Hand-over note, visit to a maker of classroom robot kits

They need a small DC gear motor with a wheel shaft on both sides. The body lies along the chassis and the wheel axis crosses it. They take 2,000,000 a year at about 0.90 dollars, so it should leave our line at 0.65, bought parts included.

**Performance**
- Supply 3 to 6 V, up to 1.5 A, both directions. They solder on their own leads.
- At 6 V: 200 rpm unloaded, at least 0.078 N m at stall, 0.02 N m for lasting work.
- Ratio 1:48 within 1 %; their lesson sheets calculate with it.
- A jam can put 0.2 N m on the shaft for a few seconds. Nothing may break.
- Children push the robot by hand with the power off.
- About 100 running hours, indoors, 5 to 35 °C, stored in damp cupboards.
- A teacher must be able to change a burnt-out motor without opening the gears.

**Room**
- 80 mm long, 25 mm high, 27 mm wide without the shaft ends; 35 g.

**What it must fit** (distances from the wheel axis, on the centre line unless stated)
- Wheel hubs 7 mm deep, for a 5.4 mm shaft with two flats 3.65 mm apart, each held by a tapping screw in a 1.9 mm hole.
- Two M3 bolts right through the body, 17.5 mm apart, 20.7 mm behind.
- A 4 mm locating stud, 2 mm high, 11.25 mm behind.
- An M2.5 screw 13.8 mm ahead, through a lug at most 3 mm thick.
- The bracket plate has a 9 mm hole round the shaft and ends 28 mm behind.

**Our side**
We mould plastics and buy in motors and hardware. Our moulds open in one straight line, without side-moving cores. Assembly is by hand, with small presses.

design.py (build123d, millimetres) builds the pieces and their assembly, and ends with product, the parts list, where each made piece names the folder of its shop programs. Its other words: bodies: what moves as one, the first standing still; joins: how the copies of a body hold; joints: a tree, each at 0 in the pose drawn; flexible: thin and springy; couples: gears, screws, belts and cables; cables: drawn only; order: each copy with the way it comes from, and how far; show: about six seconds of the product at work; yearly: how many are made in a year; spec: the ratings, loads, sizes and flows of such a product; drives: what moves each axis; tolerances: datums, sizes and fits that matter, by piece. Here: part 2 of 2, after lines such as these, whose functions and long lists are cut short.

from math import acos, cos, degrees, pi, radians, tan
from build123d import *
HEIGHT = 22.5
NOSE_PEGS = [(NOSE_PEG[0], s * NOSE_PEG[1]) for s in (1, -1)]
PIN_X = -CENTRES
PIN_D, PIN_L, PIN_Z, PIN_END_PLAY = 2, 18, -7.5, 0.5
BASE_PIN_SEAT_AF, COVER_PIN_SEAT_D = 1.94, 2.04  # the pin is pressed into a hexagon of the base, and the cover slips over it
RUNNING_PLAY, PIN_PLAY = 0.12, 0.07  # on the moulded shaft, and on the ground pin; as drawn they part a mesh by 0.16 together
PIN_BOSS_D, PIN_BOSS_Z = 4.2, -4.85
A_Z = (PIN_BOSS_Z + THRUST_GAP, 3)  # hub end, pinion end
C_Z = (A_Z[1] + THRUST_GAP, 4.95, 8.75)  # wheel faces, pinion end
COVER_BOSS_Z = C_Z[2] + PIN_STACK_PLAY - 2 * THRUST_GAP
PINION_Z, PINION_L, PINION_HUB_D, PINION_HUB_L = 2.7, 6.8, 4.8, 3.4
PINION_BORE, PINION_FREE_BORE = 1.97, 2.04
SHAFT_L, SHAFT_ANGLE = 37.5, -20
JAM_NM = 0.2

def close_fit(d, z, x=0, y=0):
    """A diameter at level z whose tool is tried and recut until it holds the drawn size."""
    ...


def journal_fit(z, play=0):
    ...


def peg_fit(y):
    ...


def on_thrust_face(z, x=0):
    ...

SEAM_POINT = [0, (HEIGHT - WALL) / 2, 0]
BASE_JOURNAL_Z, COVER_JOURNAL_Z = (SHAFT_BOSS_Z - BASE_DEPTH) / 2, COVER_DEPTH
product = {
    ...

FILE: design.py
    # Held close: the press fits, the running fits, and the four lengths of the pin's stack, which set the depth of the meshes.
    # The three hexagonal sockets are held as close as the pegs, gauged across their flats, and proved by a pull on each lot.
    "tolerances": {
        "Base shell": {"datums": [SEAM_POINT], "features": [
            journal_fit(BASE_JOURNAL_Z, RUNNING_PLAY), *[peg_fit(y) for _, y in NOSE_PEGS], {"at": on_thrust_face(PIN_BOSS_Z, PIN_X), "place": 0.06}]},
        "Cover shell": {"datums": [SEAM_POINT], "features": [
            journal_fit(COVER_JOURNAL_Z, RUNNING_PLAY), close_fit(COVER_PIN_SEAT_D, COVER_JOURNAL_Z, PIN_X), {"at": on_thrust_face(COVER_BOSS_Z, PIN_X), "place": 0.055}]},
        "Motor pinion": {"features": [close_fit(PINION_BORE, PINION_HUB_L / 2)]},
        "Crown gear": {"datums": [on_thrust_face(A_Z[0])], "features": [close_fit(PIN_D + PIN_PLAY, 0), {"at": on_thrust_face(A_Z[1]), "place": 0.045}]},
        "Second gear": {"features": [journal_fit(0, RUNNING_PLAY)]},
        "Third gear": {"datums": [on_thrust_face(C_Z[0])], "features": [close_fit(PIN_D + PIN_PLAY, C_Z[1]), {"at": on_thrust_face(C_Z[2]), "place": 0.045}]},
        "Output gear shaft": {"features": [journal_fit(BASE_JOURNAL_Z), journal_fit(COVER_JOURNAL_Z)]},
    },
    "show": [
        {"move": {"output": 360}, "seconds": 3, "steady": True},
        {"move": {"output": 0}, "seconds": 3, "steady": True},
    ],
    "spec": {"grams": 29.5, "volts": 6, "size": [70, SHAFT_L, HEIGHT], "loads": [{"joint": "output", "newton_metres": JAM_NM}]},
}
